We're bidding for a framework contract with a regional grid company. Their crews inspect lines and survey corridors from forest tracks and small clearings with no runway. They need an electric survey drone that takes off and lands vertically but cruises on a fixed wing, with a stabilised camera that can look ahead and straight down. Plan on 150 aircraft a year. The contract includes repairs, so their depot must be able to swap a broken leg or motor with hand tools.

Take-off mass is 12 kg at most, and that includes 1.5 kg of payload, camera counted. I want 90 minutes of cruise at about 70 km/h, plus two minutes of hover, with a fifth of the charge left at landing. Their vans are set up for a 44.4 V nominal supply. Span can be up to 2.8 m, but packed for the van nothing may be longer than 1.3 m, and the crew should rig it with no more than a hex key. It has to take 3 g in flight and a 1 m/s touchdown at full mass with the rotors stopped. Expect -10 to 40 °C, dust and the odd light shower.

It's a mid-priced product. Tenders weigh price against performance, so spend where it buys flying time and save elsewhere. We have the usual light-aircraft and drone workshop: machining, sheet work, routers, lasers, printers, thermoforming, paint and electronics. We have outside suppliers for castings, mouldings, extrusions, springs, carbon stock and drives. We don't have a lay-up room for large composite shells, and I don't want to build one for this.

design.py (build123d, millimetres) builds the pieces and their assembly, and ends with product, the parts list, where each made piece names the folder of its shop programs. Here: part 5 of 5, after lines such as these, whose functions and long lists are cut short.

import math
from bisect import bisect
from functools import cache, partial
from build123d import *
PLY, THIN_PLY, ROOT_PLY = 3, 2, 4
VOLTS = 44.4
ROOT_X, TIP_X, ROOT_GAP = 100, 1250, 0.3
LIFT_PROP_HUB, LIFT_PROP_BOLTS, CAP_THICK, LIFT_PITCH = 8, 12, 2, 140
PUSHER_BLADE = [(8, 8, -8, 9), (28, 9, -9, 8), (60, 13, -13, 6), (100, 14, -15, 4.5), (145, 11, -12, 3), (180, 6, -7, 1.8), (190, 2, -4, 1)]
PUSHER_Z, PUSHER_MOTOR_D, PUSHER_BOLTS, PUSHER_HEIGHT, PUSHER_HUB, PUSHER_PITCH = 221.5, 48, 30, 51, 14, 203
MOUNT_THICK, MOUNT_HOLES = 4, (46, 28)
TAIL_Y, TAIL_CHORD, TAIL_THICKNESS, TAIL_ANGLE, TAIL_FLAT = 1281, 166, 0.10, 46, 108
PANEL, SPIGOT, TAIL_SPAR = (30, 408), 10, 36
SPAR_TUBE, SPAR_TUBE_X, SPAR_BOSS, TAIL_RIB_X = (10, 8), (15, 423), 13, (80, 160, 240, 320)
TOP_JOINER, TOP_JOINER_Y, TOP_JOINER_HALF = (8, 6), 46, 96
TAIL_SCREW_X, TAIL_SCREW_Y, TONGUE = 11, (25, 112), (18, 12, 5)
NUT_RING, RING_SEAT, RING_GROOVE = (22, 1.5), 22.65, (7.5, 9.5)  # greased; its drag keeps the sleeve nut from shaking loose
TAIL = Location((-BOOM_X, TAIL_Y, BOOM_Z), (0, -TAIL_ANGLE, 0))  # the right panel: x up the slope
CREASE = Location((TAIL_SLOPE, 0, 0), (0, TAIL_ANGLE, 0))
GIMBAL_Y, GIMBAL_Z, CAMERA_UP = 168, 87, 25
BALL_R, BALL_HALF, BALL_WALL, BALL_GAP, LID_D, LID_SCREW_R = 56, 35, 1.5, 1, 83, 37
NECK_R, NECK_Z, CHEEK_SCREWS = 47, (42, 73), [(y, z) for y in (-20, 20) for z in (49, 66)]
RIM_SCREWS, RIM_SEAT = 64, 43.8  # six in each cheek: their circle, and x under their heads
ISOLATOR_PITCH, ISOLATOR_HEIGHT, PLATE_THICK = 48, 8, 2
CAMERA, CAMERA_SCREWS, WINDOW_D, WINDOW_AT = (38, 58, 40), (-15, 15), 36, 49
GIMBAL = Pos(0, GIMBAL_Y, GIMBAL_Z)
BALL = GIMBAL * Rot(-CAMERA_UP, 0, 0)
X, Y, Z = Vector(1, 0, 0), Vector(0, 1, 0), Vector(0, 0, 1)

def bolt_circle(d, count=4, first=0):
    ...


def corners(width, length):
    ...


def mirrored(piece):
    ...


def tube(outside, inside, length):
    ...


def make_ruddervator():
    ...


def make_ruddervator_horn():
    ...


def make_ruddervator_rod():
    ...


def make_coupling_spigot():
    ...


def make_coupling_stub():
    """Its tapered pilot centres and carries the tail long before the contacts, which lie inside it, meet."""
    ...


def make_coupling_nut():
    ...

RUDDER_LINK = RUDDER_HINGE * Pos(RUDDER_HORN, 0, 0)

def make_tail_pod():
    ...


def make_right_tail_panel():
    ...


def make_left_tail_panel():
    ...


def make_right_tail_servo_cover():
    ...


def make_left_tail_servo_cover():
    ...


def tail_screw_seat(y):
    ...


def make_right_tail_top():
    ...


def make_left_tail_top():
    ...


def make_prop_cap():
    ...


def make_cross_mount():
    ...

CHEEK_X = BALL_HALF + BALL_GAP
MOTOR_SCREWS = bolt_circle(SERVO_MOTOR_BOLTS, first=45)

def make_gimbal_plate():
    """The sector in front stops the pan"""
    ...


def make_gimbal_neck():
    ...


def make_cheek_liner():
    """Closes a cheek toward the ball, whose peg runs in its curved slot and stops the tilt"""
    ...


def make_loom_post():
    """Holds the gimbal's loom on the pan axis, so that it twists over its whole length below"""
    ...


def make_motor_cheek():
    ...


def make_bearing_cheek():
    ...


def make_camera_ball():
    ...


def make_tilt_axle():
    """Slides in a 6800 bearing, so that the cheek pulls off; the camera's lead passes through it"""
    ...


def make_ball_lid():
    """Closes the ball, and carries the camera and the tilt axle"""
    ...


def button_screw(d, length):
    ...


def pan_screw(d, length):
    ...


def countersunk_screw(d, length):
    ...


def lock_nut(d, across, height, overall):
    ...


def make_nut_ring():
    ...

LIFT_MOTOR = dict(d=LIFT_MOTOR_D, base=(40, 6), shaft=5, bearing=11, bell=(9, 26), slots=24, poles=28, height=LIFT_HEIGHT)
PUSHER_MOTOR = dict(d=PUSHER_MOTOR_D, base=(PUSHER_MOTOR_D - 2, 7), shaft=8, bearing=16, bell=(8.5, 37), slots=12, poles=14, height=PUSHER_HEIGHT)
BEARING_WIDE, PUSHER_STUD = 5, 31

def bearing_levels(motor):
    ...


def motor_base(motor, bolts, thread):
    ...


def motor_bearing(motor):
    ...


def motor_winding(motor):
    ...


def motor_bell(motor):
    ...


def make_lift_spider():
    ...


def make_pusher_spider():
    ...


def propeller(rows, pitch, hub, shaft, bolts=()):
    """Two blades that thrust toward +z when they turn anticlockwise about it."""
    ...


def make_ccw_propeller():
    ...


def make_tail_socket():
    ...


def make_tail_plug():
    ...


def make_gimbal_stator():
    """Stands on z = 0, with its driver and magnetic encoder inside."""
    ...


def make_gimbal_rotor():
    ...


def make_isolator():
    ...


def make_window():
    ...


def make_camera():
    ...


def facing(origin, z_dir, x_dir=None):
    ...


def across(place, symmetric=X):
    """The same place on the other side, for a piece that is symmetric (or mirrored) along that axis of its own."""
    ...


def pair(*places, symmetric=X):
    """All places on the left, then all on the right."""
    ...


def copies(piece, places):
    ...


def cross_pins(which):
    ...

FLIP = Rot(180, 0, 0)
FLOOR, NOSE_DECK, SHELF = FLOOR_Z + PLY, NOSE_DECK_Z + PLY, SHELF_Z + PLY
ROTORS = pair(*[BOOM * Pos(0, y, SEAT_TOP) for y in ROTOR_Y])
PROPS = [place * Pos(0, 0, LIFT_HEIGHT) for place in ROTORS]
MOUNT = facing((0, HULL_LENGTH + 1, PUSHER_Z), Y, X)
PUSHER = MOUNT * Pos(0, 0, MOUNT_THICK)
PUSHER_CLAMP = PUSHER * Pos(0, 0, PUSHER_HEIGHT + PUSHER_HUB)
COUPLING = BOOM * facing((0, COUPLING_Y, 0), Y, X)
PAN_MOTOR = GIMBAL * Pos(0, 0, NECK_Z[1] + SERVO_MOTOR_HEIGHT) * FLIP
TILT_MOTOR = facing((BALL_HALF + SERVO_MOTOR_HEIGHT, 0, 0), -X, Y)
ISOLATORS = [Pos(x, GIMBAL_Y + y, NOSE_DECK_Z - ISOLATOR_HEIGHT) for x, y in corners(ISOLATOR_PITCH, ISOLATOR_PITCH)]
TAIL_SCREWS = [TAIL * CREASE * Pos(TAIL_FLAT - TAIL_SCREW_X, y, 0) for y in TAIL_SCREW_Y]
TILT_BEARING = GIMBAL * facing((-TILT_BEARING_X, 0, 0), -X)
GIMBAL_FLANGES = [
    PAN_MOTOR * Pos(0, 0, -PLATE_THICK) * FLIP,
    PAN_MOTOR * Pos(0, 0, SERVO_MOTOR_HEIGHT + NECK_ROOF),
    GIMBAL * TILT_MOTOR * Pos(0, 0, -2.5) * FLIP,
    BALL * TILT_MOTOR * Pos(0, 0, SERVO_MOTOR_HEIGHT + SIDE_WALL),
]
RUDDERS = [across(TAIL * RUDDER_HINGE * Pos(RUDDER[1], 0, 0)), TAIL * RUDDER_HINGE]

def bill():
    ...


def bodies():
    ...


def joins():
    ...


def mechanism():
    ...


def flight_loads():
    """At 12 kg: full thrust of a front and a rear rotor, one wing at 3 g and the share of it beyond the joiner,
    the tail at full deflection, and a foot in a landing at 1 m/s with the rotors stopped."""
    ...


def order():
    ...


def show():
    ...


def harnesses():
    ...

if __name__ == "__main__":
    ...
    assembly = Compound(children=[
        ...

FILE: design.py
        *copies(motor_bell(LIFT_MOTOR), ROTORS),  # Lift bell
        *copies(make_lift_spider(), ROTORS),  # Lift spider
        *copies(make_ccw_propeller(), PROPS[1:3]),  # CCW propeller
        *copies(mirrored(make_ccw_propeller()), PROPS[::3]),  # CW propeller
        *copies(make_prop_cap(), [p * Pos(0, 0, LIFT_PROP_HUB) for p in PROPS]),  # Prop cap
        *copies(button_screw(3, 16), [p * Pos(x, y, LIFT_PROP_HUB + CAP_THICK) for p in PROPS for x, y in bolt_circle(LIFT_PROP_BOLTS, 2)]),  # Prop screw

        MOUNT * make_cross_mount(),  # Cross mount-1
        *copies(button_screw(3, 8), [PUSHER * Pos(x, y, 0) for x, y in corners(*MOUNT_HOLES)]),  # Mount screw
        *copies(countersunk_screw(4, 10), [MOUNT * Pos(x, y, 0) * FLIP for x, y in bolt_circle(PUSHER_BOLTS)]),  # Pusher screw
        PUSHER * motor_base(PUSHER_MOTOR, bolt_circle(PUSHER_BOLTS), 4),  # Pusher stator-1
        PUSHER * motor_winding(PUSHER_MOTOR),  # Pusher winding-1
        *copies(motor_bearing(PUSHER_MOTOR), [PUSHER * Pos(0, 0, z) for z in bearing_levels(PUSHER_MOTOR)]),  # Pusher bearing
        PUSHER * motor_bell(PUSHER_MOTOR),  # Pusher bell-1
        PUSHER * make_pusher_spider(),  # Pusher spider-1
        PUSHER_CLAMP * FLIP * mirrored(propeller(PUSHER_BLADE, PUSHER_PITCH, PUSHER_HUB, PUSHER_MOTOR["shaft"])),  # Pusher propeller-1
        PUSHER_CLAMP * tube(16, 8.4, 1.6),  # Prop washer-1
        PUSHER_CLAMP * Pos(0, 0, 1.6) * lock_nut(8, 13, 6.8, 9.2),  # Prop nut-1

        *copies(make_coupling_spigot(), pair(COUPLING)),  # Coupling spigot
        *copies(make_coupling_stub(), pair(COUPLING)),  # Coupling stub
        *copies(make_coupling_nut(), pair(COUPLING)),  # Coupling nut
        *copies(make_nut_ring(), pair(COUPLING * Pos(0, 0, sum(RING_GROOVE) / 2))),  # Nut ring
        *copies(make_tail_socket(), pair(COUPLING)),  # Tail socket
        *copies(make_tail_plug(), pair(COUPLING)),  # Tail plug
        *cross_pins("Spigot"),  # Spigot pin
        *cross_pins("Stub"),  # Stub pin
        *copies(tube(*SPAR_TUBE, SPAR_TUBE_X[1] - SPAR_TUBE_X[0]), pair(TAIL * facing((SPAR_TUBE_X[0], TAIL_SPAR, 0), X))),  # Tail spar
        TAIL * CREASE * facing((TAIL_FLAT - TOP_JOINER_HALF, TOP_JOINER_Y, 0), X) * tube(*TOP_JOINER, 2 * TOP_JOINER_HALF),  # Tail joiner-1
        *copies(make_tail_pod(), pair(TAIL, symmetric=Z)),  # Tail pod
        across(TAIL) * make_left_tail_panel(),  # Left tail panel-1
        TAIL * make_right_tail_panel(),  # Right tail panel-1
        across(TAIL * CREASE) * make_left_tail_top(),  # Left tail top-1
        TAIL * CREASE * make_right_tail_top(),  # Right tail top-1
        *copies(button_screw(3, 8), [p * Pos(0, 0, tail_screw_seat(y)) for p, y in zip(TAIL_SCREWS, TAIL_SCREW_Y)]),  # Tail screw
        across(TAIL * RUDDER_LINK) * make_left_tail_servo_cover(),  # Left tail servo cover-1
        TAIL * RUDDER_LINK * make_right_tail_servo_cover(),  # Right tail servo cover-1
        *copies(make_ruddervator(), RUDDERS),  # Ruddervator
        *copies(make_ruddervator_rod(), RUDDERS),  # Ruddervator rod
        *copies(make_ruddervator_horn(), pair(TAIL * RUDDER_LINK)),  # Ruddervator horn

        *copies(make_isolator(), ISOLATORS),  # Isolator
        *copies(button_screw(3, 6), [p * Pos(0, 0, ISOLATOR_HEIGHT + PLY) for p in ISOLATORS]),  # Deck screw
        *copies(button_screw(3, 5), [p * Pos(0, 0, -PLATE_THICK) * FLIP for p in ISOLATORS]),  # Plate screw
        PAN_MOTOR * FLIP * make_gimbal_plate(),  # Gimbal plate-1
        *copies(make_gimbal_stator(), [PAN_MOTOR, GIMBAL * TILT_MOTOR]),  # Gimbal stator
        *copies(make_gimbal_rotor(), [PAN_MOTOR, BALL * TILT_MOTOR]),  # Gimbal rotor
        *copies(pan_screw(2.5, 6), [face * Pos(x, y, 0) for face in GIMBAL_FLANGES for x, y in MOTOR_SCREWS] + [BALL * Pos(0, y, -CAMERA[2] / 2 - 2.5) * FLIP for y in CAMERA_SCREWS]),  # Gimbal screw
        GIMBAL * make_gimbal_neck(),  # Gimbal neck-1
        GIMBAL * make_motor_cheek(),  # Motor cheek-1
        GIMBAL * make_bearing_cheek(),  # Bearing cheek-1
        *copies(make_cheek_liner(), pair(GIMBAL, symmetric=Y)),  # Cheek liner
        *copies(pan_screw(2.2, 6.5), pair(*[GIMBAL * facing((RIM_SEAT, y, z), X) for y, z in bolt_circle(RIM_SCREWS, 6)])),  # Rim screw
        Pos(0, GIMBAL_Y, NOSE_DECK) * make_loom_post(),  # Loom post-1
        *copies(pan_screw(2.2, 9.5), pair(*[GIMBAL * facing((CHEEK_X + 3, y, z), X) for y, z in CHEEK_SCREWS])),  # Cheek screw
        TILT_BEARING * tube(12.9, 10, BEARING_WIDE),  # Tilt bearing inner-1
        TILT_BEARING * tube(19, 13.2, BEARING_WIDE),  # Tilt bearing outer-1
        BALL * make_camera_ball(),  # Camera ball-1
        BALL * make_ball_lid(),  # Ball lid-1
        BALL * facing((-BALL_HALF, 0, 0), -X) * make_tilt_axle(),  # Tilt axle-1
        *copies(pan_screw(2.2, 6.5), [BALL * facing((-BALL_HALF, 0, z), -X) for z in (LID_SCREW_R, -LID_SCREW_R)]),  # Lid screw
        BALL * make_camera(),  # Camera-1
        BALL * facing((0, -WINDOW_AT, 0), -Y) * make_window(),  # Window-1
    ])

    product = {
        "name": "VTOL fixed-wing survey drone",
        "yearly": 150,
        "pieces": bill(),
        "bodies": bodies(),
        "joins": joins(),
        **mechanism(),
        "harnesses": harnesses(),
        "order": order(),
        "show": show(),
        "balances": True,
        "tools": [{"on": "Camera deck-1", "at": GIMBAL.position, "payload_kg": 1.5}],
        "spec": {"size": [2 * TIP_X, None, None], "grams": 9900, "volts": VOLTS, "loads": flight_loads()},
    }
